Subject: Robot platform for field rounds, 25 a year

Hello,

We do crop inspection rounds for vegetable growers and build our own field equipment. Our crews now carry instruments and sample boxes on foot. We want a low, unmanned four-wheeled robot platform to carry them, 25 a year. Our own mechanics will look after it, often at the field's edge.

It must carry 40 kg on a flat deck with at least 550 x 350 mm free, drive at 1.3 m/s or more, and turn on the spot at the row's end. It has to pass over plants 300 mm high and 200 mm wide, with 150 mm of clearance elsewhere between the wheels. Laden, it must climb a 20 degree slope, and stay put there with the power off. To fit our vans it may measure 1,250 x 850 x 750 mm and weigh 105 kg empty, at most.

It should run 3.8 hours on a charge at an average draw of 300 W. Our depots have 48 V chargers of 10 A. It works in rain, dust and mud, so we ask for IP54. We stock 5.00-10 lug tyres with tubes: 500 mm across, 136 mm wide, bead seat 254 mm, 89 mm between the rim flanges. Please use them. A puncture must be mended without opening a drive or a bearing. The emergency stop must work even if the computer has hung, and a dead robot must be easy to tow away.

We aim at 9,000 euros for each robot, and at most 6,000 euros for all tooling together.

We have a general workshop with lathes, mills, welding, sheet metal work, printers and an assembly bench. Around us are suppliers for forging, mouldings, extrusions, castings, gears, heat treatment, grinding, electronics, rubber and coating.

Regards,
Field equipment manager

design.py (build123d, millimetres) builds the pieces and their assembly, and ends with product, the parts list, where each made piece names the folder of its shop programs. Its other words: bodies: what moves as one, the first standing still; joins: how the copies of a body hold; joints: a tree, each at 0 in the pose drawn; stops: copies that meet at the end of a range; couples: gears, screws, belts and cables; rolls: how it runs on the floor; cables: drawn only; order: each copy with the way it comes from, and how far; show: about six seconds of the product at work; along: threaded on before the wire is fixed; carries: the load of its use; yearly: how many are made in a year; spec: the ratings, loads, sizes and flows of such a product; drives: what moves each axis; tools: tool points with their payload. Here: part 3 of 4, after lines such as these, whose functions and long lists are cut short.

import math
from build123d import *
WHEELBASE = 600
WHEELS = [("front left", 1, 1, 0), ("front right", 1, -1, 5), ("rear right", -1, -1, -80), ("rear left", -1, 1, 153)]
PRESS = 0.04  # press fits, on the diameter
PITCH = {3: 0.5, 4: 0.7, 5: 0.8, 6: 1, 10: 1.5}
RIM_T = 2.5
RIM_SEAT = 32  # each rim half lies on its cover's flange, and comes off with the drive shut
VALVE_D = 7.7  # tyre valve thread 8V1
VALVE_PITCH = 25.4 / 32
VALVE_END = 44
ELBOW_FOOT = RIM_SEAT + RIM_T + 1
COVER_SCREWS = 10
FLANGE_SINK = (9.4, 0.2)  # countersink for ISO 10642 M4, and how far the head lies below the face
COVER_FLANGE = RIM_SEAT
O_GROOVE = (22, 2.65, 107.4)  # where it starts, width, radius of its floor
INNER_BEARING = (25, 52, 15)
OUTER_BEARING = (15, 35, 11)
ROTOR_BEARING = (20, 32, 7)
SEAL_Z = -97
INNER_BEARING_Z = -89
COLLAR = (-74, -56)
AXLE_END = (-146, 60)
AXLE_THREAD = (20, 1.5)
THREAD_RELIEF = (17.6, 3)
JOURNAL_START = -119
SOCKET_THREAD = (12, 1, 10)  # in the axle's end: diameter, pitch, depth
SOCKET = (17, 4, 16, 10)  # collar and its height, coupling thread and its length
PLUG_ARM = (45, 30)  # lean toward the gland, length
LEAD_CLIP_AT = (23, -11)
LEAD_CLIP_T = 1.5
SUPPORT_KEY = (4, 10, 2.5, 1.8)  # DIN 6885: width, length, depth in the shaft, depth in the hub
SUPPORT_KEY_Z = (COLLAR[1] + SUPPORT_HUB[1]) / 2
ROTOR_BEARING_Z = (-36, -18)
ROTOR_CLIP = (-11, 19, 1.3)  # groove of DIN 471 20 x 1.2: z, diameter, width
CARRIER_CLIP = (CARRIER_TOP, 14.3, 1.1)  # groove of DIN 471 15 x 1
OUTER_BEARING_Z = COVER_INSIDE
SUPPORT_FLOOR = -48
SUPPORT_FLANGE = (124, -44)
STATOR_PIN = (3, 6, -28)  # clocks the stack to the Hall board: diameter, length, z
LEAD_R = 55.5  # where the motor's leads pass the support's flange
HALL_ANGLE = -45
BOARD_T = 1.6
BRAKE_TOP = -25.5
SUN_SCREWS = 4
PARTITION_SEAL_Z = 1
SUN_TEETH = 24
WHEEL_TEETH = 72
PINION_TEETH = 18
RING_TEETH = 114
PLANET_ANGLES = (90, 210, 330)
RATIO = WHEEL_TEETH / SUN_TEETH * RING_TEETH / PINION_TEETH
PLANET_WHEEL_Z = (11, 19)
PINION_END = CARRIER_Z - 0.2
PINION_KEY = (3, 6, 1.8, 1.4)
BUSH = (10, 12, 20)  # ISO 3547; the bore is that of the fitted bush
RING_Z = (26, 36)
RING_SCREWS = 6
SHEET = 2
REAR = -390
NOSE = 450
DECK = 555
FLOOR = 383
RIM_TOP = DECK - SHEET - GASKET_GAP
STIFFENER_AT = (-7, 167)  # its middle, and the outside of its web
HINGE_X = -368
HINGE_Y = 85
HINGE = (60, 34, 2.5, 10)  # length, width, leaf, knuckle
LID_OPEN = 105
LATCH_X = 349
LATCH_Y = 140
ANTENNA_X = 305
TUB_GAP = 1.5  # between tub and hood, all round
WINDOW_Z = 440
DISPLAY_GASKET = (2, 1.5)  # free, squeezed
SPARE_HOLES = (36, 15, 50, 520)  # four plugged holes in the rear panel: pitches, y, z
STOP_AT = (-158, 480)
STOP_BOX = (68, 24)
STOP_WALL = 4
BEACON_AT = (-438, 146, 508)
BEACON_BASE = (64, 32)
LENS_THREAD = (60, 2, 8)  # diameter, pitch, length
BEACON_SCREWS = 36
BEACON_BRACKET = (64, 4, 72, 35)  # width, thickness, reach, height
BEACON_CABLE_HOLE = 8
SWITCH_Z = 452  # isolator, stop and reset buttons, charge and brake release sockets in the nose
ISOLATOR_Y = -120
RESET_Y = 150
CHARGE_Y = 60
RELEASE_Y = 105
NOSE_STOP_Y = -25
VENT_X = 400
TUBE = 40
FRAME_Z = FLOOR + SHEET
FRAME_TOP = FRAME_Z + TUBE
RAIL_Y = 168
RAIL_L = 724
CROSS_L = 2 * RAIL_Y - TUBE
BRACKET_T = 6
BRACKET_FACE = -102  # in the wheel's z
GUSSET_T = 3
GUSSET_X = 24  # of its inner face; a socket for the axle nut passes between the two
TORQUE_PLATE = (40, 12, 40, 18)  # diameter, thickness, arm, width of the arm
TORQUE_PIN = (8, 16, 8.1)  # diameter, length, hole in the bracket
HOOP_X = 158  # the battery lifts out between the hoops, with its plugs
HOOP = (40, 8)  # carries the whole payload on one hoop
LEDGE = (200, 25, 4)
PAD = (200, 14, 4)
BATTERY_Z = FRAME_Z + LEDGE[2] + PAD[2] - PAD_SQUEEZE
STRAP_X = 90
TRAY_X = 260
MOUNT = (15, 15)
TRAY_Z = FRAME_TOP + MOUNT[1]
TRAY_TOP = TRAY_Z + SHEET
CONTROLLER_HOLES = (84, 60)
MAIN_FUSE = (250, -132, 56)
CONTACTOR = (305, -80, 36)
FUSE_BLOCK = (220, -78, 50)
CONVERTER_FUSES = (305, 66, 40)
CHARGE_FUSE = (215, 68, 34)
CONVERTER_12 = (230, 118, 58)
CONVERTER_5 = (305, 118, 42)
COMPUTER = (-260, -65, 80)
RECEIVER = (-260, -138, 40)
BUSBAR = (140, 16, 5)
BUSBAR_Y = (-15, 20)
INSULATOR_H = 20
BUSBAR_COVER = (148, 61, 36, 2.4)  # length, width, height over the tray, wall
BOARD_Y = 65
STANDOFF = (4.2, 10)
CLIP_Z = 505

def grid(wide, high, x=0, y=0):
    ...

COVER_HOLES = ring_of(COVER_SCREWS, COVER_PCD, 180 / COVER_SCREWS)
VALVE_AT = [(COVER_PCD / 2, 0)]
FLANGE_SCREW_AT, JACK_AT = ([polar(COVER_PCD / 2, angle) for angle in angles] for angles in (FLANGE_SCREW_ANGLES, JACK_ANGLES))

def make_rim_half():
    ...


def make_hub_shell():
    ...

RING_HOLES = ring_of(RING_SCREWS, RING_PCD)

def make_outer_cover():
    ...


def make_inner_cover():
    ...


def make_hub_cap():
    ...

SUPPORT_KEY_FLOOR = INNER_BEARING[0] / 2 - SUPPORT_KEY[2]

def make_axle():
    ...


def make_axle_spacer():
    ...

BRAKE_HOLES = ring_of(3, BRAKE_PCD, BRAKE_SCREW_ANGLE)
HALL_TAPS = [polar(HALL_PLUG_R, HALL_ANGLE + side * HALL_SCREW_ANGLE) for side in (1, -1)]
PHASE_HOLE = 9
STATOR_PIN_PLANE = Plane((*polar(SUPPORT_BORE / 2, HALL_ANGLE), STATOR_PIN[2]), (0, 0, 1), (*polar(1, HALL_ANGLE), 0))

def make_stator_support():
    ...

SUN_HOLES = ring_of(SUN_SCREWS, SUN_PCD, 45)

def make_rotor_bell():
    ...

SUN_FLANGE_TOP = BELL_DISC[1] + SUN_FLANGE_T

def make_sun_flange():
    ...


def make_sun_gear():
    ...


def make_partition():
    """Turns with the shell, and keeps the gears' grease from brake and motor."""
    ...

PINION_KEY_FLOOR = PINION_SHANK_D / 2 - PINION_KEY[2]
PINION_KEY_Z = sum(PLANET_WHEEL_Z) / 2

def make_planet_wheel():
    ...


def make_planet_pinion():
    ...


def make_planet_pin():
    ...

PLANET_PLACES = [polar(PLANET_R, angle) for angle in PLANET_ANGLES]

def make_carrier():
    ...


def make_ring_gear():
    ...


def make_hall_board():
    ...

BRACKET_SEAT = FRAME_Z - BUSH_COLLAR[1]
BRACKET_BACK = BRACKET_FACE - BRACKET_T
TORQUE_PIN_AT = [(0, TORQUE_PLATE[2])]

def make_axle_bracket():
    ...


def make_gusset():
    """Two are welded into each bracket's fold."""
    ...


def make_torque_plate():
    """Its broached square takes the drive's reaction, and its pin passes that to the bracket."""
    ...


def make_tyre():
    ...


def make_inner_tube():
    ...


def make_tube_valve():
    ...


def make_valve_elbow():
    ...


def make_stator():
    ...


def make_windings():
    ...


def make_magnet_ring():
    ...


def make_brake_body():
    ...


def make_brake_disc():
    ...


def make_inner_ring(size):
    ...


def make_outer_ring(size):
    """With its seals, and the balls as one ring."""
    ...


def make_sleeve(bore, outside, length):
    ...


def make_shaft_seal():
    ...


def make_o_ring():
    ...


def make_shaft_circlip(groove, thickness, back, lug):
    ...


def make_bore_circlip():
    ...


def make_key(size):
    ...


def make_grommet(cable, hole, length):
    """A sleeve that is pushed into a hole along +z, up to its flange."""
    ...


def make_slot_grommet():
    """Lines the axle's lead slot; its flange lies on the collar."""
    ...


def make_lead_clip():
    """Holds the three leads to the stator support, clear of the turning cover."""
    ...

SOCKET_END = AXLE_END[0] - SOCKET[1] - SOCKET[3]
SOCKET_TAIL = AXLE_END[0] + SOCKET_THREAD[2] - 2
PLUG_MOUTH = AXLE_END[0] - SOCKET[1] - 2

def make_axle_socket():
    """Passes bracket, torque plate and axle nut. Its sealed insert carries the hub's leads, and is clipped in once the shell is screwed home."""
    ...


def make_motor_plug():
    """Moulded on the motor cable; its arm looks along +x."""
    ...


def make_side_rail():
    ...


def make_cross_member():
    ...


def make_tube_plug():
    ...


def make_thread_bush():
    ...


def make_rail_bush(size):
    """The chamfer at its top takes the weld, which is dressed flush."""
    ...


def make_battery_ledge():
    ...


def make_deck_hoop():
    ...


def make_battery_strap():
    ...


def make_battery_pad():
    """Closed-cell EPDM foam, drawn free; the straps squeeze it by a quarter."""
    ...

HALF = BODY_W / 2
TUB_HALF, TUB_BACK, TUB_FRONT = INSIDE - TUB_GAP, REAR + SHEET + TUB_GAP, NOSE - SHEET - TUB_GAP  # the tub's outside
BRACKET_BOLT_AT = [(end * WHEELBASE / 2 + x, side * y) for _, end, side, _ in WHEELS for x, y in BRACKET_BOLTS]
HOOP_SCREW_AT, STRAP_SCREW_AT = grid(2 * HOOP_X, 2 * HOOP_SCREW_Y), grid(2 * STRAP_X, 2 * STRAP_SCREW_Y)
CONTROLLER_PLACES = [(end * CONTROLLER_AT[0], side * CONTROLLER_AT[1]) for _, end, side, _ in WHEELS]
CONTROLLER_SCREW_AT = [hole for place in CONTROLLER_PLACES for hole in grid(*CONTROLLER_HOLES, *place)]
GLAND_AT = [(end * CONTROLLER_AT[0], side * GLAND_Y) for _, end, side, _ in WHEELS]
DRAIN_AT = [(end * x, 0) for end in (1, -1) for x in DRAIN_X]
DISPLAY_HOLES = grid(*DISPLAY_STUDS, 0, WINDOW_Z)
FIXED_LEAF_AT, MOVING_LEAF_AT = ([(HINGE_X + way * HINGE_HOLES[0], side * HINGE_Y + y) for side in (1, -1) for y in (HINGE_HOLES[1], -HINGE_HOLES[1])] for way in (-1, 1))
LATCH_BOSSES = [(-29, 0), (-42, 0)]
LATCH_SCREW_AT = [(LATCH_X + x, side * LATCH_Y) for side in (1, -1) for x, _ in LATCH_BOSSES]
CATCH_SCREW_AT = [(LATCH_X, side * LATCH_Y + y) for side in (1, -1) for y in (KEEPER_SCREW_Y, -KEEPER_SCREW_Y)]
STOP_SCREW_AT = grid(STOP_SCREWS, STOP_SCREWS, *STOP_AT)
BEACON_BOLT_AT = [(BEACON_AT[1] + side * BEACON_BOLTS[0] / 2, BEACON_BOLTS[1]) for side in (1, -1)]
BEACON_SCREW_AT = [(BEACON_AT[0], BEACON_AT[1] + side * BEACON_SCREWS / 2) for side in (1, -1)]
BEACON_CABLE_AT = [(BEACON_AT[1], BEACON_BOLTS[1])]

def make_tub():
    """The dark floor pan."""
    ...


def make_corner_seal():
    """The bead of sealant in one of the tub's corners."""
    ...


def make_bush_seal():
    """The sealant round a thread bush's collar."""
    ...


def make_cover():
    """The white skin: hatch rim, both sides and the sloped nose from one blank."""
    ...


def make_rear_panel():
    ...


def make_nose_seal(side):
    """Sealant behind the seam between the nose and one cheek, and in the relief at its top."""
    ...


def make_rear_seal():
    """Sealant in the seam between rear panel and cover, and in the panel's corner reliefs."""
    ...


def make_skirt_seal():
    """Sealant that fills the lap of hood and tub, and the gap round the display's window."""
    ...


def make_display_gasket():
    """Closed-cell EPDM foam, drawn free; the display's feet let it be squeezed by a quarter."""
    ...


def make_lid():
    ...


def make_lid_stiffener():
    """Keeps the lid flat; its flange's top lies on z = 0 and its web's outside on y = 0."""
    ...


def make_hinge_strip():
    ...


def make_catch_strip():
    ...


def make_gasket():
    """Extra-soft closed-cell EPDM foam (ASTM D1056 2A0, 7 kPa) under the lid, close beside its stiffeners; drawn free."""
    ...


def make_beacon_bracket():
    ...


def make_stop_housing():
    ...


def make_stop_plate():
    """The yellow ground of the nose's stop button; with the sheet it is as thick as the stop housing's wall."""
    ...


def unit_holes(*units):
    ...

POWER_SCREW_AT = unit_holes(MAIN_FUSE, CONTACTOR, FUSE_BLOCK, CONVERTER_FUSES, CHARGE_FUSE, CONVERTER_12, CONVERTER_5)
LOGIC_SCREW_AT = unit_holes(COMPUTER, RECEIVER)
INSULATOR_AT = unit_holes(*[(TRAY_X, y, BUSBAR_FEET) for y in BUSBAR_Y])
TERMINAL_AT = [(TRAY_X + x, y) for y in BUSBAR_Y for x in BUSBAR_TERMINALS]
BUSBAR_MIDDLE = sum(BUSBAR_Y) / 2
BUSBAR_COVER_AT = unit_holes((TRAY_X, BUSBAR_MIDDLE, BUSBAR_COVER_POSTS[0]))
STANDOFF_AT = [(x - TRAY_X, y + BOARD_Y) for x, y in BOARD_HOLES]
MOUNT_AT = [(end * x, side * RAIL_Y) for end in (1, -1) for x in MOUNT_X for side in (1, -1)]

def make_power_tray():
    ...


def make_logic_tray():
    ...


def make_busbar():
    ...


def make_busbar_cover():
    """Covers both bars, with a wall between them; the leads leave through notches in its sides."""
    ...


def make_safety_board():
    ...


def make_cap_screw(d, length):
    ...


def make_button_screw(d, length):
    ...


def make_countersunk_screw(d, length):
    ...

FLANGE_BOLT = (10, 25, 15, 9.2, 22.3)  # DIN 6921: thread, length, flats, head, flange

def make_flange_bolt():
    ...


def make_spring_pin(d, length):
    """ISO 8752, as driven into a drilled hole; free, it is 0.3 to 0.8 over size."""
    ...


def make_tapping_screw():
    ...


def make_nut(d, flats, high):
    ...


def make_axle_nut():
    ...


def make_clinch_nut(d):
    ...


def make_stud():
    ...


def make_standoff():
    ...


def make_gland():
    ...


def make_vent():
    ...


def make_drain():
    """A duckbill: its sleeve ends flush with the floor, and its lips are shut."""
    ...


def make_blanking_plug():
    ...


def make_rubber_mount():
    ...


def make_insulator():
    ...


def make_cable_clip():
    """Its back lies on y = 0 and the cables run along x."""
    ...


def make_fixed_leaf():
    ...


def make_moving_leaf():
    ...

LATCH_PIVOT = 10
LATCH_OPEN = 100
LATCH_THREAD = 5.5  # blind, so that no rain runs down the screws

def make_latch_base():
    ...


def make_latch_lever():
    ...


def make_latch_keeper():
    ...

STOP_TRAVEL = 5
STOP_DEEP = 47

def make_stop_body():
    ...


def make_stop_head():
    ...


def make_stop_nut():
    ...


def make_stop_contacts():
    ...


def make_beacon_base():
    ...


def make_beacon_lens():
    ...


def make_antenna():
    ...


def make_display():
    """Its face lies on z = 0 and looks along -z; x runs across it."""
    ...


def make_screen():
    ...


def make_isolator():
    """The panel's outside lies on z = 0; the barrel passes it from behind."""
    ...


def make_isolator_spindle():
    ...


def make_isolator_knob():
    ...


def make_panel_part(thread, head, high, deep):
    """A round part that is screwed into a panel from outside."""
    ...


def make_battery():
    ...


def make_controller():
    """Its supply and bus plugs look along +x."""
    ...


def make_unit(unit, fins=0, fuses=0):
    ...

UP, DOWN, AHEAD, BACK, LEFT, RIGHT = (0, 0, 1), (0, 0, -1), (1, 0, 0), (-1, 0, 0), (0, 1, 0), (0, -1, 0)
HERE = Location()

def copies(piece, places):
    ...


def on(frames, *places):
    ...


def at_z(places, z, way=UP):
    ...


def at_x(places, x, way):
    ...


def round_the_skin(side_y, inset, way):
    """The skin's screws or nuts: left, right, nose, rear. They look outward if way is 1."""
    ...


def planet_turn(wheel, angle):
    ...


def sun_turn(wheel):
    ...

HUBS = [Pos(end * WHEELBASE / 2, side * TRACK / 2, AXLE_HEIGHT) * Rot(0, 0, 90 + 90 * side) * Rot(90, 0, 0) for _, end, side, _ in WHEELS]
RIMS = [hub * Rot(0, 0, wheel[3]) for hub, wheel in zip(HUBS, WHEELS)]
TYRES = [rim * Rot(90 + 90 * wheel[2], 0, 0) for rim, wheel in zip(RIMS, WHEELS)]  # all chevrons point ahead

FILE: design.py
ROTORS = [hub * Rot(0, 0, sun_turn(wheel[3])) for hub, wheel in zip(HUBS, WHEELS)]
PINS = on(HUBS, *[Pos(x, y) for x, y in PLANET_PLACES])
PLANETS = [hub * Pos(x, y) * Rot(0, 0, planet_turn(wheel[3], angle)) for hub, wheel in zip(HUBS, WHEELS) for (x, y), angle in zip(PLANET_PLACES, PLANET_ANGLES)]
MOTOR_PLUGS = [hub * Rot(0, 0, 90 - end * side * (90 - PLUG_ARM[0])) for hub, (_, end, side, _) in zip(HUBS, WHEELS)]
RIM_FACE, FLANGE_SCREW_Z = RIM_SEAT + RIM_T, COVER_FLANGE - FLANGE_SINK[1]
O_RING_Z = O_GROOVE[0] + O_GROOVE[1] / 2
HALL_PLACE = Pos(0, 0, SUPPORT_FLANGE[1]) * Rot(0, 0, HALL_ANGLE)
PLATE_BACK = BRACKET_BACK - TORQUE_PLATE[1]
HINGES = [Pos(HINGE_X, side * HINGE_Y, DECK) for side in (1, -1)]
LATCHES = [Pos(LATCH_X, side * LATCH_Y, DECK) for side in (1, -1)]
CONTROLLERS = [Pos(x, y, FRAME_Z) * Rot(0, 0, 180 * (x > 0)) for x, y in CONTROLLER_PLACES]
STOP_FACE = REAR - STOP_BOX[1]
STOP = at_x([STOP_AT], STOP_FACE, BACK)[0]
NOSE_STOP = at_x([(NOSE_STOP_Y, SWITCH_Z)], NOSE + STOP_WALL - SHEET, AHEAD)[0]
STOP_BUTTONS = [STOP, NOSE_STOP]
DISPLAY_X = TUB_BACK + SHEET + DISPLAY_GASKET[1]
DISPLAY = at_x([(0, WINDOW_Z)], DISPLAY_X, AHEAD)[0]
ISOLATOR, RESET, CHARGE, RELEASE = at_x([(y, SWITCH_Z) for y in (ISOLATOR_Y, RESET_Y, CHARGE_Y, RELEASE_Y)], NOSE, AHEAD)
BEHIND_PANEL = Pos(0, 0, -SHEET) * Rot(180, 0, 0)
BUSBAR_Z = TRAY_TOP + INSULATOR_H
BOARD_Z = TRAY_Z + STANDOFF[1]
CLIP_Y = RAIL_Y - TUBE / 2 + HOOP[1]
TUB_CORNERS = [(TUB_BACK, -TUB_HALF), (TUB_FRONT, -TUB_HALF), (TUB_FRONT, TUB_HALF), (TUB_BACK, TUB_HALF)]
LID_UNDER = DECK - SHEET
STOP_BACK = STOP_FACE + STOP_DEEP


def unit_place(unit):
    return Pos(unit[0], unit[1], TRAY_TOP)


if __name__ == "__main__":
    cap_screw = {size: make_cap_screw(*size) for size in ((4, 30), (5, 16))}
    button_screw = {size: make_button_screw(*size) for size in ((3, 6), (3, 10), (3, 16), (4, 6), (4, 8), (4, 10), (4, 16), (4, 40), (5, 8), (5, 10), (5, 12), (6, 12), (6, 16))}
    assembly = Compound(children=[
        # wheels
        *copies(make_tyre(), TYRES),  # Tyre
        *copies(make_inner_tube(), RIMS),  # Inner tube
        *copies(make_tube_valve(), RIMS),  # Tube valve
        *copies(make_valve_elbow(), RIMS),  # Valve elbow
        *copies(make_rim_half(), on(RIMS, HERE, Rot(180, 0, 0))),  # Rim half
        *copies(make_hub_shell(), RIMS),  # Hub shell
        *copies(make_outer_cover(), RIMS),  # Outer cover
        *copies(make_inner_cover(), RIMS),  # Inner cover
        *copies(make_hub_cap(), RIMS),  # Hub cap
        *copies(cap_screw[5, 16], on(RIMS, *at_z(COVER_HOLES, RIM_FACE), *at_z(COVER_HOLES, -RIM_FACE, DOWN))),  # Cover screw
        *copies(make_countersunk_screw(4, 12), on(RIMS, *at_z(FLANGE_SCREW_AT, FLANGE_SCREW_Z), *at_z(FLANGE_SCREW_AT, -FLANGE_SCREW_Z, DOWN))),  # Flange screw
        *copies(make_o_ring(), on(RIMS, Pos(0, 0, O_RING_Z), Pos(0, 0, -O_RING_Z))),  # Cover O-ring
        *copies(make_shaft_seal(), on(RIMS, Pos(0, 0, SEAL_Z))),  # Lip seal
        *copies(make_partition(), RIMS),  # Partition
        *copies(make_shaft_seal(), on(RIMS, Pos(0, 0, PARTITION_SEAL_Z))),  # Partition seal
        *copies(make_outer_ring(INNER_BEARING), on(RIMS, Pos(0, 0, INNER_BEARING_Z))),  # Inboard bearing outer ring
        *copies(make_inner_ring(INNER_BEARING), on(HUBS, Pos(0, 0, INNER_BEARING_Z))),  # Inboard bearing inner ring
        *copies(make_bore_circlip(), on(RIMS, Pos(0, 0, COLLAR[0]))),  # Bore circlip
        *copies(make_outer_ring(OUTER_BEARING), on(RIMS, Pos(0, 0, OUTER_BEARING_Z))),  # Outboard bearing outer ring
        *copies(make_inner_ring(OUTER_BEARING), on(HUBS, Pos(0, 0, OUTER_BEARING_Z))),  # Outboard bearing inner ring
        *copies(make_ring_gear(), RIMS),  # Ring gear
        *copies(button_screw[4, 16], on(RIMS, *at_z(RING_HOLES, RING_Z[0], DOWN))),  # Ring screw
        # hub drives
        *copies(make_axle(), HUBS),  # Axle
        *copies(make_axle_spacer(), HUBS),  # Axle spacer
        *copies(make_axle_socket(), HUBS),  # Axle socket
        *copies(make_motor_plug(), MOTOR_PLUGS),  # Motor plug
        *copies(make_slot_grommet(), HUBS),  # Axle grommet
        *copies(make_grommet(PHASE_HOLE - 1.5, PHASE_HOLE, 4), on(HUBS, Pos(LEAD_R, 0, SUPPORT_FLOOR))),  # Lead grommet
        *copies(make_lead_clip(), HUBS),  # Lead clip
        *copies(button_screw[3, 6], on(HUBS, *at_z([LEAD_CLIP_AT], COLLAR[1] - LEAD_CLIP_T, DOWN))),  # Lead clip screw
        *copies(make_key(SUPPORT_KEY), on(HUBS, Pos(-SUPPORT_KEY_FLOOR, 0, SUPPORT_KEY_Z) * Rot(0, -90, 0))),  # Support key
        *copies(make_stator_support(), HUBS),  # Stator support
        *copies(make_spring_pin(*STATOR_PIN[:2]), on(HUBS, STATOR_PIN_PLANE.location)),  # Stator pin
        *copies(make_stator(), HUBS),  # Stator
        *copies(make_windings(), HUBS),  # Stator windings
        *copies(make_hall_board(), on(HUBS, HALL_PLACE)),  # Hall board
        *copies(button_screw[3, 6], on(HUBS, *at_z(HALL_TAPS, SUPPORT_FLANGE[1] + BOARD_T))),  # Hall board screw
        *copies(make_brake_body(), HUBS),  # Brake body
        *copies(make_brake_disc(), ROTORS),  # Brake disc
        *copies(cap_screw[4, 30], on(HUBS, *at_z(BRAKE_HOLES, BRAKE_TOP))),  # Brake screw
        *copies(make_rotor_bell(), ROTORS),  # Rotor bell
        *copies(make_magnet_ring(), ROTORS),  # Magnet ring
        *copies(make_outer_ring(ROTOR_BEARING), on(ROTORS, *[Pos(0, 0, z) for z in ROTOR_BEARING_Z])),  # Rotor bearing outer ring
        *copies(make_inner_ring(ROTOR_BEARING), on(HUBS, *[Pos(0, 0, z) for z in ROTOR_BEARING_Z])),  # Rotor bearing inner ring
        *copies(make_shaft_circlip(ROTOR_CLIP[1], 1.2, 2.6, 4), on(HUBS, Pos(0, 0, ROTOR_CLIP[0]))),  # Rotor circlip
        *copies(make_sun_flange(), ROTORS),  # Sun flange
        *copies(make_sun_gear(), ROTORS),  # Sun gear
        *copies(button_screw[3, 16], on(ROTORS, *at_z(SUN_HOLES, SUN_FLANGE_TOP))),  # Sun screw
        *copies(make_carrier(), HUBS),  # Carrier
        *copies(make_planet_pin(), PINS),  # Planet pin
        *copies(make_planet_pinion(), PLANETS),  # Planet pinion
        *copies(make_planet_wheel(), PLANETS),  # Planet wheel
        *copies(make_key(PINION_KEY), on(PLANETS, Pos(PINION_KEY_FLOOR, 0, PINION_KEY_Z) * Rot(0, 90, 0))),  # Planet key
        *copies(make_sleeve(BUSH[0], BUSH[1] + PRESS, BUSH[2]), on(PLANETS, Pos(0, 0, (PLANET_WHEEL_Z[0] + PINION_END - BUSH[2]) / 2))),  # Planet bush
        *copies(make_shaft_circlip(CARRIER_CLIP[1], 1, 2.2, 3.6), on(HUBS, Pos(0, 0, CARRIER_CLIP[0]))),  # Carrier circlip
        *copies(make_torque_plate(), on(HUBS, Pos(0, 0, PLATE_BACK))),  # Torque plate
        *copies(make_spring_pin(*TORQUE_PIN[:2]), on(HUBS, *at_z(TORQUE_PIN_AT, BRACKET_FACE, DOWN))),  # Torque pin
        *copies(make_axle_nut(), on(HUBS, *at_z([(0, 0)], PLATE_BACK, DOWN))),  # Axle nut
        # frame and floor
        *copies(make_axle_bracket(), HUBS),  # Axle bracket
        *copies(make_gusset(), on(HUBS, Pos(GUSSET_X, 0), Pos(-GUSSET_X - GUSSET_T, 0))),  # Gusset
        *copies(make_flange_bolt(), at_z(BRACKET_BOLT_AT, BRACKET_SEAT - BRACKET_T, DOWN)),  # Bracket bolt
        *copies(make_side_rail(), [Rot(0, 0, turn) * Pos(0, RAIL_Y, FRAME_Z + TUBE / 2) for turn in (0, 180)]),  # Side rail
        *copies(make_cross_member(), [Pos(end * WHEELBASE / 2, 0, FRAME_Z + TUBE / 2) * Rot(0, 0, 90) for end in (1, -1)]),  # Cross member
        *copies(make_thread_bush(), at_z(BRACKET_BOLT_AT, BRACKET_SEAT)),  # Thread bush
        *copies(make_rail_bush(6), at_z(HOOP_SCREW_AT + STRAP_SCREW_AT, FRAME_TOP)),  # Rail bush M6
        *copies(make_rail_bush(4), at_z(MOUNT_AT, FRAME_TOP)),  # Rail bush M4
        *copies(make_battery_ledge(), [Pos(0, side * (CROSS_L - LEDGE[1]) / 2, FRAME_Z) for side in (1, -1)]),  # Battery ledge
        *copies(make_tube_plug(), [at_x([(side * RAIL_Y, FRAME_Z + TUBE / 2)], end * RAIL_L / 2, (end, 0, 0))[0] for side in (1, -1) for end in (1, -1)]),  # Tube plug
        HERE * make_tub(),  # Tub-1
        *copies(make_corner_seal(), [Pos(x, y, FLOOR) * Rot(0, 0, 90 * k) for k, (x, y) in enumerate(TUB_CORNERS)]),  # Corner seal
        *copies(make_bush_seal(), at_z(BRACKET_BOLT_AT, FLOOR)),  # Bush seal
        *copies(make_clinch_nut(5), round_the_skin(TUB_HALF - SHEET, 2 * SHEET + TUB_GAP, -1)),  # Tub nut
        *copies(make_drain(), at_z(DRAIN_AT, FLOOR, DOWN)),  # Drain
        *copies(make_gland(), at_z(GLAND_AT, FLOOR, DOWN)),  # Cable gland
        *copies(make_nut(16, 19, 2.8), at_z(GLAND_AT, FRAME_Z)),  # Gland nut
        *copies(make_vent(), at_z([(VENT_X, 0)], FLOOR, DOWN)),  # Vent
        *copies(make_nut(12, 15, 2.8), at_z([(VENT_X, 0)], FRAME_Z)),  # Vent nut
        *copies(make_controller(), CONTROLLERS),  # Motor controller
        *copies(button_screw[4, 8], at_z(CONTROLLER_SCREW_AT, FLOOR, DOWN)),  # Controller screw
        *copies(make_battery_pad(), [Pos(0, side * (CROSS_L / 2 - LEDGE[1] + PAD[1] / 2), FRAME_Z + LEDGE[2]) for side in (1, -1)]),  # Battery pad
        Pos(0, 0, BATTERY_Z) * make_battery(),  # Battery-1
        *copies(make_battery_strap(), [Pos(end * STRAP_X, 0, 0) for end in (1, -1)]),  # Battery strap
        *copies(button_screw[6, 12], at_z(STRAP_SCREW_AT, FRAME_TOP + SHEET)),  # Strap screw
        *copies(make_deck_hoop(), [Pos(end * HOOP_X, 0, 0) for end in (1, -1)]),  # Deck hoop
        *copies(button_screw[6, 16], at_z(HOOP_SCREW_AT, FRAME_TOP + HOOP[1])),  # Hoop screw
        *copies(make_cable_clip(), [Pos(x, y, CLIP_Z) * Rot(0, 0, 180 * (y < 0)) for x, y in grid(2 * HOOP_X, 2 * CLIP_Y)]),  # Cable clip
        # trays
        *copies(make_rubber_mount(), at_z(MOUNT_AT, FRAME_TOP)),  # Rubber mount
        *copies(button_screw[4, 6], at_z(MOUNT_AT, TRAY_TOP)),  # Tray screw
        Pos(0, 0, TRAY_Z) * make_power_tray(),  # Power tray-1
        Pos(0, 0, TRAY_Z) * make_logic_tray(),  # Logic tray-1

        unit_place(MAIN_FUSE) * make_unit(MAIN_FUSE, fuses=1),  # Main fuse-1
        unit_place(CONTACTOR) * make_unit(CONTACTOR),  # Contactor-1
        unit_place(FUSE_BLOCK) * make_unit(FUSE_BLOCK, fuses=4),  # Fuse block-1
        unit_place(CONVERTER_FUSES) * make_unit(CONVERTER_FUSES, fuses=2),  # Converter fuses-1
        unit_place(CHARGE_FUSE) * make_unit(CHARGE_FUSE, fuses=1),  # Charge fuse-1
        unit_place(CONVERTER_12) * make_unit(CONVERTER_12, fins=6),  # Converter 12 V-1
        unit_place(CONVERTER_5) * make_unit(CONVERTER_5, fins=4),  # Converter 5 V-1
        unit_place(COMPUTER) * make_unit(COMPUTER, fins=8),  # Computer-1
        unit_place(RECEIVER) * make_unit(RECEIVER),  # Receiver-1
        *copies(button_screw[4, 8], at_z(POWER_SCREW_AT + LOGIC_SCREW_AT, TRAY_Z, DOWN)),  # Unit screw
        *copies(make_insulator(), at_z(INSULATOR_AT, TRAY_TOP)),  # Insulator
        *copies(make_busbar(), at_z([(TRAY_X, y) for y in BUSBAR_Y], BUSBAR_Z)),  # Busbar
        *copies(button_screw[5, 8], at_z(INSULATOR_AT, TRAY_Z, DOWN)),  # Insulator screw
        *copies(button_screw[5, 12], at_z(INSULATOR_AT, BUSBAR_Z + BUSBAR[2])),  # Busbar screw
        *copies(button_screw[5, 8], at_z(TERMINAL_AT, BUSBAR_Z + BUSBAR[2])),  # Terminal screw
        Pos(TRAY_X, BUSBAR_MIDDLE, TRAY_TOP) * make_busbar_cover(),  # Busbar cover-1
        *copies(make_clinch_nut(4), at_z(BUSBAR_COVER_AT, TRAY_Z, DOWN)),  # Busbar cover nut
        *copies(button_screw[4, 40], at_z(BUSBAR_COVER_AT, TRAY_TOP + BUSBAR_COVER[2])),  # Busbar cover screw
        *copies(make_standoff(), at_z(STANDOFF_AT, TRAY_Z)),  # Board standoff
        Pos(-TRAY_X, BOARD_Y, BOARD_Z) * make_safety_board(),  # Safety board-1
        *copies(button_screw[3, 6], at_z(STANDOFF_AT, BOARD_Z + BOARD_T)),  # Board screw
        # rear
        DISPLAY * make_display(),  # Display-1
        DISPLAY * make_screen(),  # Display screen-1
        DISPLAY * Pos(0, 0, -DISPLAY_GASKET[1]) * make_display_gasket(),  # Display gasket-1
        *copies(make_stud(), at_x(DISPLAY_HOLES, TUB_BACK, AHEAD)),  # Display stud
        *copies(make_nut(3, 5.5, 2.4), at_x(DISPLAY_HOLES, DISPLAY_X + SHEET, AHEAD)),  # Display nut
        HERE * make_rear_panel(),  # Rear panel-1
        *copies(make_blanking_plug(), at_x(grid(*SPARE_HOLES), REAR, BACK)),  # Blanking plug
        *copies(make_stop_housing(), at_x([STOP_AT], REAR, BACK)),  # Stop housing
        *copies(make_tapping_screw(), at_x(STOP_SCREW_AT, REAR + SHEET, AHEAD)),  # Stop housing screw
        *copies(make_stop_body(), STOP_BUTTONS),  # Stop button body
        *copies(make_stop_head(), STOP_BUTTONS),  # Stop button head
        *copies(make_stop_nut(), on(STOP_BUTTONS, Pos(0, 0, -STOP_WALL) * Rot(180, 0, 0))),  # Stop button nut
        *copies(make_stop_contacts(), STOP_BUTTONS),  # Stop button contacts
        NOSE_STOP * make_stop_plate(),  # Stop plate-1
        *copies(make_grommet(4, BEACON_CABLE_HOLE, SHEET + BEACON_BRACKET[1]), at_x(BEACON_CABLE_AT, REAR + SHEET, BACK)),  # Beacon grommet
        HERE * make_beacon_bracket(),  # Beacon bracket-1
        *copies(make_clinch_nut(5), at_x(BEACON_BOLT_AT, REAR + SHEET, AHEAD)),  # Beacon bracket nut
        *copies(button_screw[5, 10], at_x(BEACON_BOLT_AT, REAR - BEACON_BRACKET[1], BACK)),  # Beacon bracket screw
        Pos(BEACON_AT) * make_beacon_base(),  # Beacon base-1
        Pos(BEACON_AT) * make_beacon_lens(),  # Beacon lens-1
        *copies(button_screw[4, 10], at_z(BEACON_SCREW_AT, BEACON_AT[2] - BEACON_BRACKET[1], DOWN)),  # Beacon screw
        # cover and lid
        HERE * make_cover(),  # Cover-1
        HERE * make_nose_seal(1),  # Left nose seal-1
        HERE * make_nose_seal(-1),  # Right nose seal-1
        HERE * make_rear_seal(),  # Rear seal-1
        HERE * make_skirt_seal(),  # Skirt seal-1
        *copies(button_screw[5, 10], round_the_skin(HALF, 0, 1)),  # Skin screw
        ISOLATOR * make_isolator(),  # Isolator-1
        ISOLATOR * make_isolator_spindle(),  # Isolator spindle-1
        ISOLATOR * make_isolator_knob(),  # Isolator knob-1
        ISOLATOR * make_nut(22, 27, 6),  # Isolator nut-1
        RESET * make_panel_part(16, 18, 2, 20),  # Reset button-1
        RESET * BEHIND_PANEL * make_nut(16, 19, 2.8),  # Reset button nut-1
        CHARGE * make_panel_part(20, 28, 10, 24),  # Charge socket-1
        CHARGE * BEHIND_PANEL * make_nut(20, 24, 3.5),  # Charge socket nut-1
        RELEASE * make_panel_part(16, 22, 8, 20),  # Release socket-1
        RELEASE * BEHIND_PANEL * make_nut(16, 19, 2.8),  # Release socket nut-1
        HERE * make_gasket(),  # Gasket-1
        HERE * make_hinge_strip(),  # Hinge strip-1
        HERE * make_catch_strip(),  # Catch strip-1
        HERE * make_lid(),  # Lid-1
        *copies(make_lid_stiffener(), [Pos(STIFFENER_AT[0], 0, LID_UNDER) * Rot(0, 0, turn) * Pos(0, STIFFENER_AT[1]) for turn in (0, 180)]),  # Lid stiffener
        *copies(make_fixed_leaf(), HINGES),  # Hinge fixed leaf
        *copies(make_moving_leaf(), HINGES),  # Hinge moving leaf
        *copies(make_clinch_nut(4), at_z(FIXED_LEAF_AT, RIM_TOP - 2 * SHEET, DOWN)),  # Hinge nut
        *copies(button_screw[4, 16], at_z(FIXED_LEAF_AT, DECK + HINGE[2])),  # Hinge screw
        *copies(make_clinch_nut(4), at_z(MOVING_LEAF_AT, LID_UNDER, DOWN)),  # Lid nut
        *copies(button_screw[4, 6], at_z(MOVING_LEAF_AT, DECK + HINGE[2])),  # Leaf screw
        *copies(button_screw[3, 6], at_z(LATCH_SCREW_AT, LID_UNDER, DOWN)),  # Lid screw
        *copies(make_latch_base(), LATCHES),  # Latch base
        *copies(make_latch_lever(), LATCHES),  # Latch lever
        *copies(make_latch_keeper(), LATCHES),  # Latch keeper
        *copies(make_clinch_nut(3), at_z(CATCH_SCREW_AT, RIM_TOP - SHEET, DOWN)),  # Catch nut
        *copies(button_screw[3, 10], at_z(CATCH_SCREW_AT, DECK + 1)),  # Catch screw
        Pos(ANTENNA_X, 0, DECK) * make_antenna(),  # Antenna-1
        Pos(ANTENNA_X, 0, DECK) * BEHIND_PANEL * make_nut(12, 15, 2.8),  # Antenna nut-1
    ])


# ---------------------------------------------------------------- the product
def made(name, material, finish):
    return {name: {"folder": name.lower().replace(" ", "_"), "material": material, "finish": finish}}


def bought(name, what, finish=None, material=None, grams=None, threads=(), **more):
    entry = {"bought": what, "finish": finish, "material": material, "grams": grams, "threads": list(threads), **more}
    return {name: {key: value for key, value in entry.items() if value}}


def thread(male, d, pitch, start, end, at=(0, 0)):
    return {"male": male, "d": d, "pitch": pitch, "from": [*at, start], "to": [*at, end]}


def tapped(places, d, start, end):
    return [thread(False, d, PITCH[d], start, end, at) for at in places]


def lock_nut(name, d, pitch, flats, high):
    return bought(name, f"hex lock nut M{d}x{pitch}, {flats} across flats, {high} high", "nickel", "brass", round(0.0011 * high * (6.6 * flats**2 - 6 * d**2), 1), [thread(False, d, pitch, 0, high)])


def tray_unit(name, unit, what, finish, grams):
    return bought(name, what, finish, "aluminium" if "aluminium" in finish else "PBT-GF30 V0", grams, tapped(unit_holes((0, 0, unit[2])), 4, 0, 8))


SHEET_AL, BAR_AL, GEAR_STEEL, MILD = "aluminium 5052-H32", "aluminium 6061-T6", "case-hardening steel 16MnCr5", "mild steel S235"
WHITE, BLACK, STAINLESS = "#eef0f6 paint", "#1b1c20 paint", "stainless steel"
TYRE = "pneumatic lug tyre 5.00-10, 4 ply, with inner tube, 500 x 136, 250 kg"
MOTOR = "frameless outer-rotor brushless motor 154 x 18, bore 96 with clocking notch, N35SH magnets, 48 V 420 W, 3 N m rated, 7.2 N m peak"
BRAKE = "hollow spring-applied brake 3 N m, 12 V 10 W, 84 x 22.5"
STOP_BUTTON = "emergency stop button 22 mm, 40 mm head, twist release, 2 NC, 24 V 6 A, IP65"
SCREEN = "touch display 7 inch, 5 V 3 W, IP65 front"
FRICTION_HINGE = "friction torque hinge 60 x 34, 4 N m, for M4, stop at 105 degrees, stainless"
LATCH = "cam claw latch 53 x 13 with two M3 bosses for hidden screws, 150 N"
ISOLATOR_SWITCH = "battery isolator switch 60 V 100 A with a quarter-turn knob, IP67"
SHAFT_SEAL = "rotary shaft seal 35 x 47 x 7, type AS, nbr"
SEALANT, WHITE_SEALANT = "bead of polyurethane seam sealant", "#eef0f6 rubber"

PIECES = {
    **bought("Tyre", TYRE, "#26272b rubber", "rubber", 4000),
    **bought("Inner tube", TYRE, "black rubber", "butyl rubber", 450, flexible=True),
    **bought("Tube valve", TYRE, "brass", "brass", 9, [thread(True, VALVE_D, VALVE_PITCH, VALVE_END - 10, VALVE_END, VALVE_AT[0])]),
    **bought("Valve elbow", "tyre valve extension 8V1, 60 degrees, with swivel nut and cap", "brass", "brass", 13, [thread(False, VALVE_D, VALVE_PITCH, ELBOW_FOOT, VALVE_END, VALVE_AT[0])]),
    **made("Rim half", SHEET_AL, BLACK),
    **made("Hub shell", BAR_AL, "aluminium"),
    **made("Outer cover", "aluminium A356", BLACK),
    **made("Inner cover", "aluminium A356", BLACK),
    **made("Hub cap", "stainless steel 303", STAINLESS),
    **bought("Cover screw", "ISO4762 M5x16", STAINLESS),  # as on any split rim, the tube is let down before they are undone
    **bought("Flange screw", "ISO10642 M4x12", STAINLESS),
    **bought("Cover O-ring", "ORING 214x2", material="rubber NBR"),
    **bought("Lip seal", SHAFT_SEAL, "black rubber", "rubber", 12),
    **made("Partition", BAR_AL, "aluminium"),
    **bought("Partition seal", SHAFT_SEAL, "black rubber", "rubber", 12),
    **bought("Inboard bearing outer ring", "BEARING 6205"),
    **bought("Inboard bearing inner ring", "BEARING 6205"),
    **bought("Bore circlip", "bore circlip DIN 472 52 x 2, groove 55 x 2.15", "blackened spring steel", "spring steel", 8.8),
    **bought("Outboard bearing outer ring", "BEARING 6202"),
    **bought("Outboard bearing inner ring", "BEARING 6202"),
    **made("Ring gear", GEAR_STEEL, "steel"),
    **bought("Ring screw", "ISO7380 M4x16"),
    **made("Axle", "alloy steel 42CrMo4", "blackened steel"),
    **made("Axle spacer", "stainless steel 420", STAINLESS),
    **bought("Axle socket", "hub motor socket M16, 3 x 20 A and 7 signal contacts, 60 V, keyed, IP67, shell with sealed M12x1 tail", "nickel", "brass", 16,
             [thread(True, *SOCKET_THREAD[:2], AXLE_END[0], SOCKET_TAIL), thread(True, SOCKET[2], 1, AXLE_END[0] - SOCKET[1], SOCKET_END)]),
    **bought("Motor plug", "angled hub motor plug M16 with coupling nut, 3 x 20 A and 7 signal contacts, 60 V, IP67, moulded on its cable", "black plastic", "TPU with brass nut", 24,
             [thread(False, SOCKET[2], 1, PLUG_MOUTH, SOCKET_END)]),
    **bought("Axle grommet", "oval sleeve grommet for a slot 10 x 14", "black rubber", "rubber", 0.5),
    **bought("Lead grommet", "sleeve grommet with a 7.5 mm bore for a 9 mm hole", "black rubber", "rubber", 0.4),
    **bought("Lead clip", "screw-on cable clamp 9 x 7, nylon, for M3", "black plastic", "PA6", 0.5),
    **bought("Lead clip screw", "ISO7380 M3x6"),
    **bought("Support key", "parallel key DIN6885 A 4 x 4 x 10, steel C45", "bright steel", "steel C45", 1.15),
    **made("Stator support", BAR_AL, "aluminium"),
    **bought("Stator pin", "slotted spring pin ISO 8752 3 x 6", "blackened spring steel", "spring steel", 0.2),
    **bought("Stator", MOTOR, "steel", "laminated silicon steel", 705),
    **bought("Stator windings", MOTOR, "copper", "copper", 313),
    **made("Hall board", "FR4", "green"),
    **bought("Hall board screw", "ISO7380 M3x6"),
    **bought("Brake body", BRAKE, "zinc steel", MILD, 520),
    **bought("Brake disc", BRAKE, "black linings", "steel disc with linings", 25),
    **bought("Brake screw", "ISO4762 M4x30"),
    **made("Rotor bell", BAR_AL, "aluminium"),
    **bought("Magnet ring", MOTOR, "nickel", "steel ring with neodymium magnets", 463),
    **bought("Rotor bearing outer ring", "BEARING 6804"),  # all four bearings of a hub are sealed on both sides
    **bought("Rotor bearing inner ring", "BEARING 6804"),
    **bought("Rotor circlip", "shaft circlip DIN 471 20 x 1.2, groove 19 x 1.3", "blackened spring steel", "spring steel", 1.3),
    **made("Sun flange", "structural steel S355", "steel"),
    **made("Sun gear", GEAR_STEEL, "steel"),
    **bought("Sun screw", "ISO7380 M3x16"),
    **made("Carrier", "structural steel S355", "blackened steel"),
    **made("Planet pin", GEAR_STEEL, "steel"),
    **made("Planet pinion", GEAR_STEEL, "steel"),
    **made("Planet wheel", GEAR_STEEL, "steel"),
    **bought("Planet key", "parallel key DIN6885 A 3 x 3 x 6, steel C45", "bright steel", "steel C45", 0.38),
    **bought("Planet bush", "wrapped composite bush 10 x 12 x 20", "tin-plated steel", "mild steel strip with sintered bronze and PTFE lining", 5.2),
    **bought("Carrier circlip", "shaft circlip DIN 471 15 x 1, groove 14.3 x 1.1", "blackened spring steel", "spring steel", 0.7),
    **made("Torque plate", "structural steel S355", "zinc steel"),
    **bought("Torque pin", "slotted spring pin ISO 8752 8 x 16", "blackened spring steel", "spring steel", 4),
    **bought("Axle nut", "ISO10511 M20x1.5", "blackened steel"),  # 150 N m on faces bare of powder; the torque plate is its washer
    **made("Axle bracket", "structural steel S355", BLACK),
    **made("Gusset", "structural steel S355", BLACK),
    **bought("Bracket bolt", "hex flange bolt M10 x 25, class 8.8, zinc plated, DIN 6921", "zinc steel", "steel, class 8.8", 30.1, [thread(True, 10, PITCH[10], -3, -FLANGE_BOLT[1])]),  # 46 N m, on bare seats
    **made("Side rail", MILD, BLACK),
    **made("Cross member", MILD, BLACK),
    **made("Thread bush", MILD, BLACK),
    **made("Rail bush M6", MILD, BLACK),
    **made("Rail bush M4", MILD, BLACK),
    **made("Battery ledge", MILD, BLACK),
    **bought("Tube plug", "ribbed plug for square tube 40 x 40 x 2", "black plastic", "LDPE", 7),
    **made("Tub", SHEET_AL, "#34363b paint"),
    **bought("Corner seal", SEALANT, "#34363b rubber", "polyurethane rubber", 3),
    **bought("Bush seal", SEALANT, "#34363b rubber", "polyurethane rubber", 0.6),
    **bought("Tub nut", "CLINCH M5"),
    **bought("Drain", "duckbill drain valve for a 10 mm hole", "black rubber", "rubber EPDM", 1),
    **bought("Cable gland", "GLAND M16", "black plastic"),
    **lock_nut("Gland nut", 16, 1.5, 19, 2.8),
    **bought("Vent", "membrane vent plug M12x1.5, IP67", "black plastic", "PA6", 3, [thread(True, 12, 1.5, 0, -9)]),
    **lock_nut("Vent nut", 12, 1.5, 15, 2.8),
    **bought("Motor controller", "brushless motor controller 48 V, 15 A, 30 A peak, CAN, Hall input, brake terminals, plugs fitted", "blue anodised aluminium", "aluminium", 330, tapped(grid(*CONTROLLER_HOLES), 4, 0, 9)),
    **bought("Controller screw", "ISO7380 M4x8", STAINLESS),
    **made("Battery pad", "foam", "black foam"),
    **bought("Battery", "LiFePO4 battery pack 48 V 30 Ah, 60 A, with management board, protection, thermistor and carrying handle", "#23405e plastic", "ABS V0", 12000),
    **made("Battery strap", SHEET_AL, "aluminium"),
    **bought("Strap screw", "ISO7380 M6x12"),
    **made("Deck hoop", SHEET_AL, "aluminium"),
    **bought("Hoop screw", "ISO7380 M6x16"),
    **bought("Cable clip", "self-adhesive cable loom clip 44 x 36, nylon", "black plastic", "PA6", 5),
    **bought("Rubber mount", "rubber-metal mount 15 x 15, M4 stud and M4 tapped hole", "black", "steel plates bonded to an elastic core", 7.6, [thread(True, 4, 0.7, 0, -10), thread(False, 4, 0.7, MOUNT[1], MOUNT[1] - 5)]),
    **bought("Tray screw", "ISO7380 M4x6"),
    **made("Power tray", SHEET_AL, "aluminium"),
    **made("Logic tray", SHEET_AL, "aluminium"),
    **tray_unit("Main fuse", MAIN_FUSE, "fuse holder with MIDI fuse 58 V 60 A", "black plastic", 60),
    **tray_unit("Contactor", CONTACTOR, "sealed contactor 60 V 100 A with precharge resistor, coil 12 V 3 W", "black plastic", 240),
    **tray_unit("Fuse block", FUSE_BLOCK, "fuse block with minus bus, four blade fuses 58 V 20 A", "dark grey plastic", 120),
    **tray_unit("Converter fuses", CONVERTER_FUSES, "covered fuse block, two blade fuses 58 V 5 A", "dark grey plastic", 45),
    **tray_unit("Charge fuse", CHARGE_FUSE, "covered fuse holder with through minus, blade fuse 58 V 15 A", "dark grey plastic", 25),
    **tray_unit("Converter 12 V", CONVERTER_12, "potted DC-DC converter 48 V to 12 V 10 A, fused", "aluminium", 290),
    **tray_unit("Converter 5 V", CONVERTER_5, "potted DC-DC converter 48 V to 5 V 5 A, fused", "aluminium", 110),
    **tray_unit("Computer", COMPUTER, "fanless single-board computer in a case, with inertial unit, 5 V 8 W", "black anodised aluminium", 280),
    **tray_unit("Receiver", RECEIVER, "radio control and satellite receiver, 5 V 1 W", "red plastic", 35),
    **bought("Unit screw", "ISO7380 M4x8"),
    **bought("Insulator", "busbar standoff insulator 20 mm, M5", "#a02418 plastic", "polyester with brass inserts", 12, tapped([(0, 0)], 5, 0, 8) + tapped([(0, 0)], 5, INSULATOR_H, INSULATOR_H - 8)),
    **made("Busbar", "copper", "copper"),
    **bought("Insulator screw", "ISO7380 M5x8"),
    **bought("Busbar screw", "ISO7380 M5x12"),
    **bought("Terminal screw", "ISO7380 M5x8"),  # a ring lug and a spring washer lie under its head
    **made("Busbar cover", "ABS V0", "#d8641c plastic"),
    **bought("Busbar cover nut", "CLINCH M4"),
    **bought("Busbar cover screw", "ISO7380 M4x40"),
    **bought("Board standoff", "STANDOFF M3x10"),
    **made("Safety board", "FR4", "green"),
    **bought("Board screw", "ISO7380 M3x6"),
    **bought("Display", SCREEN, "black plastic", "ABS", 230),
    **bought("Display screen", SCREEN, "#4a545c plastic", "glass", 40),
    **made("Display gasket", "foam", "black foam"),
    **bought("Display stud", "STUD M3x10"),
    **bought("Display nut", "ISO4032 M3"),
    **made("Rear panel", SHEET_AL, WHITE),
    **bought("Blanking plug", "blanking plug for a 4 mm hole, head 6.4", "#b4b2b8 rubber", "rubber EPDM", 0.1),
    **made("Stop housing", "ASA", "#f2c014 plastic"),
    **bought("Stop housing screw", "TAPPING 3.5x13"),
    **bought("Stop button body", STOP_BUTTON, "black plastic", "pa6", 15, [thread(True, 22, 1.5, -13, -0.5)]),
    **bought("Stop button head", STOP_BUTTON, "#d8343c plastic", "pa6", 14),
    **bought("Stop button nut", STOP_BUTTON, "grey plastic", "pa6", 4, [thread(False, 22, 1.5, 0, 6)]),
    **bought("Stop button contacts", STOP_BUTTON, "grey plastic", "pa6", 28),
    **bought("Stop plate", "yellow emergency stop plate 60 x 2 for a 22 mm button, self-adhesive", "#f2c014 plastic", "ABS", 5),
    **made("Beacon bracket", SHEET_AL, BLACK),
    **bought("Beacon grommet", "sleeve grommet for a 4 mm cable in an 8 mm hole", "black rubber", "rubber", 0.5),
    **bought("Beacon bracket nut", "CLINCH M5"),
    **bought("Beacon bracket screw", "ISO7380 M5x10", STAINLESS),
    **bought("Beacon base", "LED flashing beacon for a screw-on lens, 12 V 3 W, IP65", "black plastic", "PC", 90,
             [*tapped([(0, side * BEACON_SCREWS / 2) for side in (1, -1)], 4, 0, 9), thread(True, *LENS_THREAD[:2], BEACON_BASE[1], BEACON_BASE[1] + LENS_THREAD[2])]),
    **bought("Beacon lens", "amber screw-on beacon lens 72 x 90", "#ff8a1c plastic", "PC", 55, [thread(False, *LENS_THREAD[:2], BEACON_BASE[1], BEACON_BASE[1] + LENS_THREAD[2])]),
    **bought("Beacon screw", "ISO7380 M4x10", STAINLESS),
    **made("Cover", SHEET_AL, WHITE),
    **bought("Left nose seal", SEALANT, WHITE_SEALANT, "polyurethane rubber", 6),
    **bought("Right nose seal", SEALANT, WHITE_SEALANT, "polyurethane rubber", 6),
    **bought("Rear seal", SEALANT, WHITE_SEALANT, "polyurethane rubber", 20),
    **bought("Skirt seal", SEALANT, "#34363b rubber", "polyurethane rubber", 120),
    **bought("Skin screw", "ISO7380 M5x10", STAINLESS),
    **bought("Isolator", ISOLATOR_SWITCH, "black plastic", "PA6-GF30 V0", 110, [thread(True, 22, 1.5, -SHEET, 12)]),
    **bought("Isolator spindle", ISOLATOR_SWITCH, "red plastic", "PA6-GF30 V0", 2),
    **bought("Isolator knob", ISOLATOR_SWITCH, "red plastic", "PA6-GF30 V0", 10),
    **lock_nut("Isolator nut", 22, 1.5, 27, 6),
    **bought("Reset button", "piezo push button 16 mm, momentary, 24 V 0.2 A, IP68", STAINLESS, "stainless steel 304", 16, [thread(True, 16, 1, 0, -20)]),
    **lock_nut("Reset button nut", 16, 1, 19, 2.8),
    **bought("Charge socket", "keyed charge socket 60 V 15 A with shrouded contacts, pilot contact and cap, M20, IP67", "black plastic", "PA6-GF30 V0", 22, [thread(True, 20, 1.5, 0, -24)]),
    **lock_nut("Charge socket nut", 20, 1.5, 24, 3.5),
    **bought("Release socket", "keyed two-pole socket 12 V 10 A with cap, M16, IP67", "black plastic", "PA6-GF30 V0", 12, [thread(True, 16, 1, 0, -20)]),
    **lock_nut("Release socket nut", 16, 1, 19, 2.8),
    **made("Gasket", "foam", "black foam"),
    **made("Hinge strip", SHEET_AL, WHITE),
    **made("Catch strip", SHEET_AL, WHITE),
    **made("Lid", SHEET_AL, WHITE),
    **made("Lid stiffener", SHEET_AL, "aluminium"),
    **bought("Hinge fixed leaf", FRICTION_HINGE, STAINLESS, "stainless steel 304", 36),
    **bought("Hinge moving leaf", FRICTION_HINGE, STAINLESS, "stainless steel 304", 37),
    **bought("Hinge nut", "CLINCH M4"),
    **bought("Hinge screw", "ISO7380 M4x16", STAINLESS),
    **bought("Lid nut", "CLINCH M4"),
    **bought("Leaf screw", "ISO7380 M4x6", STAINLESS),
    **bought("Lid screw", "ISO7380 M3x6", STAINLESS),
    **bought("Latch base", LATCH, "zinc steel", "zinc steel", 8.3, tapped(LATCH_BOSSES, 3, 0, LATCH_THREAD)),
    **bought("Latch lever", LATCH, "zinc steel", "zinc steel", 8),
    **bought("Latch keeper", "keeper with cross bar for a claw latch, 32 x 14", "zinc steel", "zinc steel", 2.9),
    **bought("Catch nut", "CLINCH M3"),
    **bought("Catch screw", "ISO7380 M3x10", STAINLESS),
    **bought("Antenna", "puck antenna 46 mm for radio control and satellites, M12 stud, IP67", "#8a56cc plastic", "ASA", 45, [thread(True, 12, 1.5, 0, -14)]),
    **lock_nut("Antenna nut", 12, 1.5, 15, 2.8),
}
# threads that the shop cuts in made pieces and that other made pieces or units take
PIECES["Axle"]["threads"] = [thread(True, *AXLE_THREAD, AXLE_END[0], JOURNAL_START - THREAD_RELIEF[1]), thread(False, *SOCKET_THREAD[:2], AXLE_END[0], AXLE_END[0] + SOCKET_THREAD[2])]


def nth(name, k, each=1):
    """The copies of a piece that belong to the kth wheel, planet or side."""
    return [f"{name}-{k * each + i + 1}" for i in range(each)]


def first(name, count):
    return nth(name, 0, count)


def put(names, way=None, travel=None):
    return {"put": names, **({"from": [round(v, 6) for v in way], "travel": travel} if way else {})}


def group(name, *steps):
    return {"group": name, "steps": list(steps)}


def spot(frame, *point):
    return [round(v, 3) for v in (frame * Pos(*point)).position]


def heading(frame, *way):
    return [b - a for a, b in zip(spot(frame, 0, 0, 0), spot(frame, *way))]


BODIES, JOINS, JOINTS, COUPLES, DRIVES, HUB_GROUPS = {"chassis": []}, [], [], [], [], []
WHEEL_TORQUE = (math.floor(3 * RATIO * 0.9), 100)  # the motor's 3 N m through the gearing; the controller limits the peak
# Laden to 132 kg, a turn on the spot at a friction of 0.8 asks 46 N m of each wheel, and 92 of two diagonal ones that carry it all.
# Each brake holds 57 N m at its wheel; a slope of 20 degrees asks 28 of all four, and about 40 of the lower pair, which carries more.
# The gears run in grease between outer cover and partition; brake and motor stay dry. The bell is slid on with the brake lifted.
# Every screw in the hubs and the frame is set with thread locker, and the axle spacer is bedded in it against creeping water.
WHEEL_RPM = 57
for k, (name, end, side, _) in enumerate(WHEELS):
    one = lambda *pieces: [nth(piece, k)[0] for piece in pieces]
    wheel, rotor, out, inward = f"{name} wheel", f"{name} rotor", (0, side, 0), (0, -side, 0)
    rims, o_rings, screws = nth("Rim half", k, 2), nth("Cover O-ring", k, 2), nth("Cover screw", k, 2 * COVER_SCREWS)
    outer_screws, inner_screws = (nth("Flange screw", 2 * k + j, len(FLANGE_SCREW_AT)) for j in (0, 1))
    rotor_outer, rotor_inner = nth("Rotor bearing outer ring", k, 2), nth("Rotor bearing inner ring", k, 2)
    centre = spot(HUBS[k], 0, 0, 0)
    BODIES[wheel] = one("Tyre", "Inner tube", "Tube valve", "Valve elbow", "Hub shell", "Outer cover", "Inner cover", "Hub cap", "Lip seal", "Inboard bearing outer ring", "Bore circlip",
                        "Outboard bearing outer ring", "Ring gear", "Partition", "Partition seal") + rims + o_rings + screws + outer_screws + inner_screws + nth("Ring screw", k, RING_SCREWS)
    BODIES[rotor] = one("Rotor bell", "Magnet ring", "Sun flange", "Sun gear", "Brake disc") + rotor_outer + nth("Sun screw", k, SUN_SCREWS)
    JOINTS += [{"name": body, "type": "hinge", "on": "chassis", "moves": body, "at": centre, "axis": LEFT} for body in (wheel, rotor)]
    DRIVES.append({"joint": wheel, "by": one("Stator", "Magnet ring"), "rated": WHEEL_TORQUE[0], "peak": WHEEL_TORQUE[1], "speed": 6 * WHEEL_RPM, "brake": True})
    JOINS += [[*one(a, b), how] for a, b, how in (
        ("Hub cap", "Outer cover", "glue"), ("Lip seal", "Inner cover", "press"), ("Inboard bearing outer ring", "Inner cover", "press"), ("Outboard bearing outer ring", "Outer cover", "press"),
        ("Inboard bearing inner ring", "Axle", "press"), ("Sun gear", "Sun flange", "press"), ("Stator support", "Axle", "press"), ("Axle grommet", "Axle", "press"),
        ("Lead grommet", "Stator support", "press"), ("Stator", "Stator support", "glue"), ("Magnet ring", "Rotor bell", "glue"), ("Stator pin", "Stator support", "press"),
        ("Partition", "Hub shell", "glue"), ("Partition seal", "Partition", "press"), ("Torque pin", "Torque plate", "press"),
        ("Bore circlip", "Inner cover", "snap"), ("Rotor circlip", "Axle", "snap"), ("Carrier circlip", "Axle", "snap"))]
    JOINS += [[*one("Tyre"), rim, "press"] for rim in rims]  # the tube's 1.2 bar presses the beads onto the rim halves
    JOINS.append([*one("Tube valve", "Inner tube"), "glue"])  # vulcanised by the tube's maker
    JOINS += [[ring, *one("Rotor bell"), "press"] for ring in rotor_outer] + [[gusset, *one("Axle bracket"), "weld"] for gusset in nth("Gusset", k, 2)]
    planets = []
    for j in range(3 * k, 3 * k + 3):
        pinion, gear, key, bush, pin = (nth(f"Planet {piece}", j)[0] for piece in ("pinion", "wheel", "key", "bush", "pin"))
        planet = f"{name} planet {j % 3 + 1}"
        BODIES[planet] = [pinion, gear, key, bush]
        JOINTS.append({"name": planet, "type": "hinge", "on": "chassis", "moves": planet, "at": spot(PINS[j], 0, 0, PLANET_WHEEL_Z[1]), "axis": LEFT})
        COUPLES += [{"follows": planet, "drive": wheel, "ratio": RING_TEETH / PINION_TEETH, "between": [pinion, *one("Ring gear")]},
                    {"follows": rotor, "drive": planet, "ratio": -WHEEL_TEETH / SUN_TEETH, "between": [*one("Sun gear"), gear]}]
        JOINS += [[gear, pinion, "press"], [bush, pinion, "press"], [pin, *one("Carrier"), "press"]]
        HUB_GROUPS.append(group(planet, put([pinion]), put([key], heading(PLANETS[j], 1, 0, 0), 10), put([gear], inward, 12), put([bush], out, 25)))
        planets += [put([f"@{planet}"], inward, 20), put([pin], inward, 40)]
    HUB_GROUPS += [
        group(f"{name} carrier", put(one("Carrier")), *planets),
        group(f"{name} sun", put(one("Sun flange")), put(one("Sun gear"), out, 15)),
        group(f"{name} stator", put(one("Stator support")), put(one("Lead grommet"), inward, 12), put(one("Hall board"), out, 35), put(nth("Hall board screw", k, 2), out, 35),
              put(one("Stator pin"), heading(HUBS[k], *STATOR_PIN_PLANE.z_dir), 10), put(one("Stator", "Stator windings"), out, 30), put(one("Brake body", "Brake disc"), out, 40), put(nth("Brake screw", k, 3), out, 45)),
        group(f"{name} bell", put(one("Rotor bell")), put(one("Magnet ring"), inward, 25), put([rotor_outer[0], rotor_inner[0]], inward, 12), put([rotor_outer[1], rotor_inner[1]], out, 16)),
        group(f"{name} inner cover", put(one("Inner cover")), put(one("Inboard bearing outer ring", "Inboard bearing inner ring"), out, 70), put(one("Bore circlip"), out, 55),
              put(one("Lip seal"), inward, 12), put(o_rings[1:], out, 10)),
        group(f"{name} outer cover", put(one("Outer cover")), put(one("Outboard bearing outer ring", "Outboard bearing inner ring"), inward, 40), put(one("Ring gear"), inward, 16),
              put(nth("Ring screw", k, RING_SCREWS), inward, 22), put(o_rings[:1], inward, 10)),
        group(f"{name} shell", put(one("Hub shell")), put(one("Partition"), inward, 40), put(one("Partition seal"), inward, 30)),
        group(f"{name} hub", put(one("Axle")), put(one("Support key"), heading(HUBS[k], -1, 0, 0), 10), put(one("Axle grommet"), heading(HUBS[k], 1, 0, 0), 12), put([f"@{name} stator"], out, 120),
              put(one("Lead clip"), inward, 15), put(one("Lead clip screw"), inward, 15), put(one("Axle socket"), inward, 15), put([f"@{name} bell"], out, 100),
              put(one("Rotor circlip"), out, 75), put([f"@{name} sun"], out, 72), put(nth("Sun screw", k, SUN_SCREWS), out, 45),
              put([f"@{name} inner cover"], inward, 145), put(one("Axle spacer"), inward, 75), put([f"@{name} shell"], out, 100), put(inner_screws, inward, 25),
              put([f"@{name} carrier"], out, 55), put(one("Carrier circlip"), out, 20), put([f"@{name} outer cover"], out, 50), put(outer_screws, out, 25), put(one("Hub cap"), out, 10),
              put(rims[1:], inward, 135), put(screws[COVER_SCREWS:], inward, 25), put(one("Tyre", "Inner tube", "Tube valve"), out, 140), put(rims[:1], out, 45),
              put(screws[:COVER_SCREWS], out, 35), put(one("Valve elbow"), out, 35)),
        group(f"{name} bracket", put(one("Axle bracket")), put(nth("Gusset", k, 2), heading(HUBS[k], 0, -1, -1), 20)),
        group(f"{name} torque plate", put(one("Torque plate")), put(one("Torque pin"), out, 15))]

BODIES["lid"] = ["Lid-1", "Gasket-1", "Antenna-1", "Antenna nut-1", *first("Lid stiffener", 2), *first("Hinge moving leaf", 2), *first("Latch base", 2), *first("Lid nut", 4), *first("Leaf screw", 4), *first("Lid screw", 4)]
BODIES["stop head"], BODIES["isolator knob"] = ["Stop button head-1"], ["Isolator spindle-1", "Isolator knob-1"]
BODIES["nose stop head"] = ["Stop button head-2"]
# The open lid leans past its centre. The stay cords take a hand's push, coming taut just before the hinges' lugs meet
STOPS = [{"joint": "lid", "at": LID_OPEN, "between": ["Hinge moving leaf-1", "Hinge fixed leaf-1"]}]
for k, (name, latch) in enumerate(zip(("left", "right"), LATCHES)):
    lever = f"{name} latch"
    BODIES[lever] = nth("Latch lever", k)
    JOINTS.append({"name": lever, "type": "hinge", "on": "lid", "moves": lever, "at": spot(latch, 0, 0, LATCH_PIVOT), "axis": LEFT, "range": [0, LATCH_OPEN], "holds_by": BODIES[lever] + nth("Latch keeper", k)})
JOINTS += [
    {"name": "lid", "type": "hinge", "on": "chassis", "moves": "lid", "at": [HINGE_X, 0, DECK + HINGE[3] / 2], "axis": RIGHT, "range": [0, LID_OPEN],
     "after": {"left latch": LATCH_OPEN, "right latch": LATCH_OPEN}, "holds_by": ["Hinge moving leaf-1", "Hinge fixed leaf-1"]},  # 8 N m against the lid's 6.4
    {"name": "stop button", "type": "slide", "on": "chassis", "moves": "stop head", "at": spot(STOP, 0, 0, 10), "axis": AHEAD, "range": [0, STOP_TRAVEL], "holds_by": ["Stop button head-1", "Stop button body-1"]},
    {"name": "nose stop button", "type": "slide", "on": "chassis", "moves": "nose stop head", "at": spot(NOSE_STOP, 0, 0, 10), "axis": BACK, "range": [0, STOP_TRAVEL], "holds_by": ["Stop button head-2", "Stop button body-2"]},
    {"name": "isolator", "type": "hinge", "on": "chassis", "moves": "isolator knob", "at": spot(ISOLATOR, 0, 0, 6), "axis": AHEAD, "range": [0, 90], "holds_by": ["Isolator spindle-1", "Isolator-1"]}]

# The frame is MAG welded; clinch parts are pressed in; gasket, pads and clips are self-adhesive; the stiffeners are bonded with acrylic adhesive.
JOINS += [[member, rail, "weld"] for member in first("Cross member", 2) for rail in first("Side rail", 2)]
JOINS += [[bush, f"Side rail-{1 + (y < 0)}" if abs(y) == RAIL_Y else f"Cross member-{1 + (x < 0)}", "weld"] for bush, (x, y) in zip(first("Thread bush", 12), BRACKET_BOLT_AT)]
JOINS += [[bush, f"Side rail-{1 + k % 2}", "weld"] for name, count in (("Rail bush M6", 8), ("Rail bush M4", 8), ("Battery ledge", 2)) for k, bush in enumerate(first(name, count))]
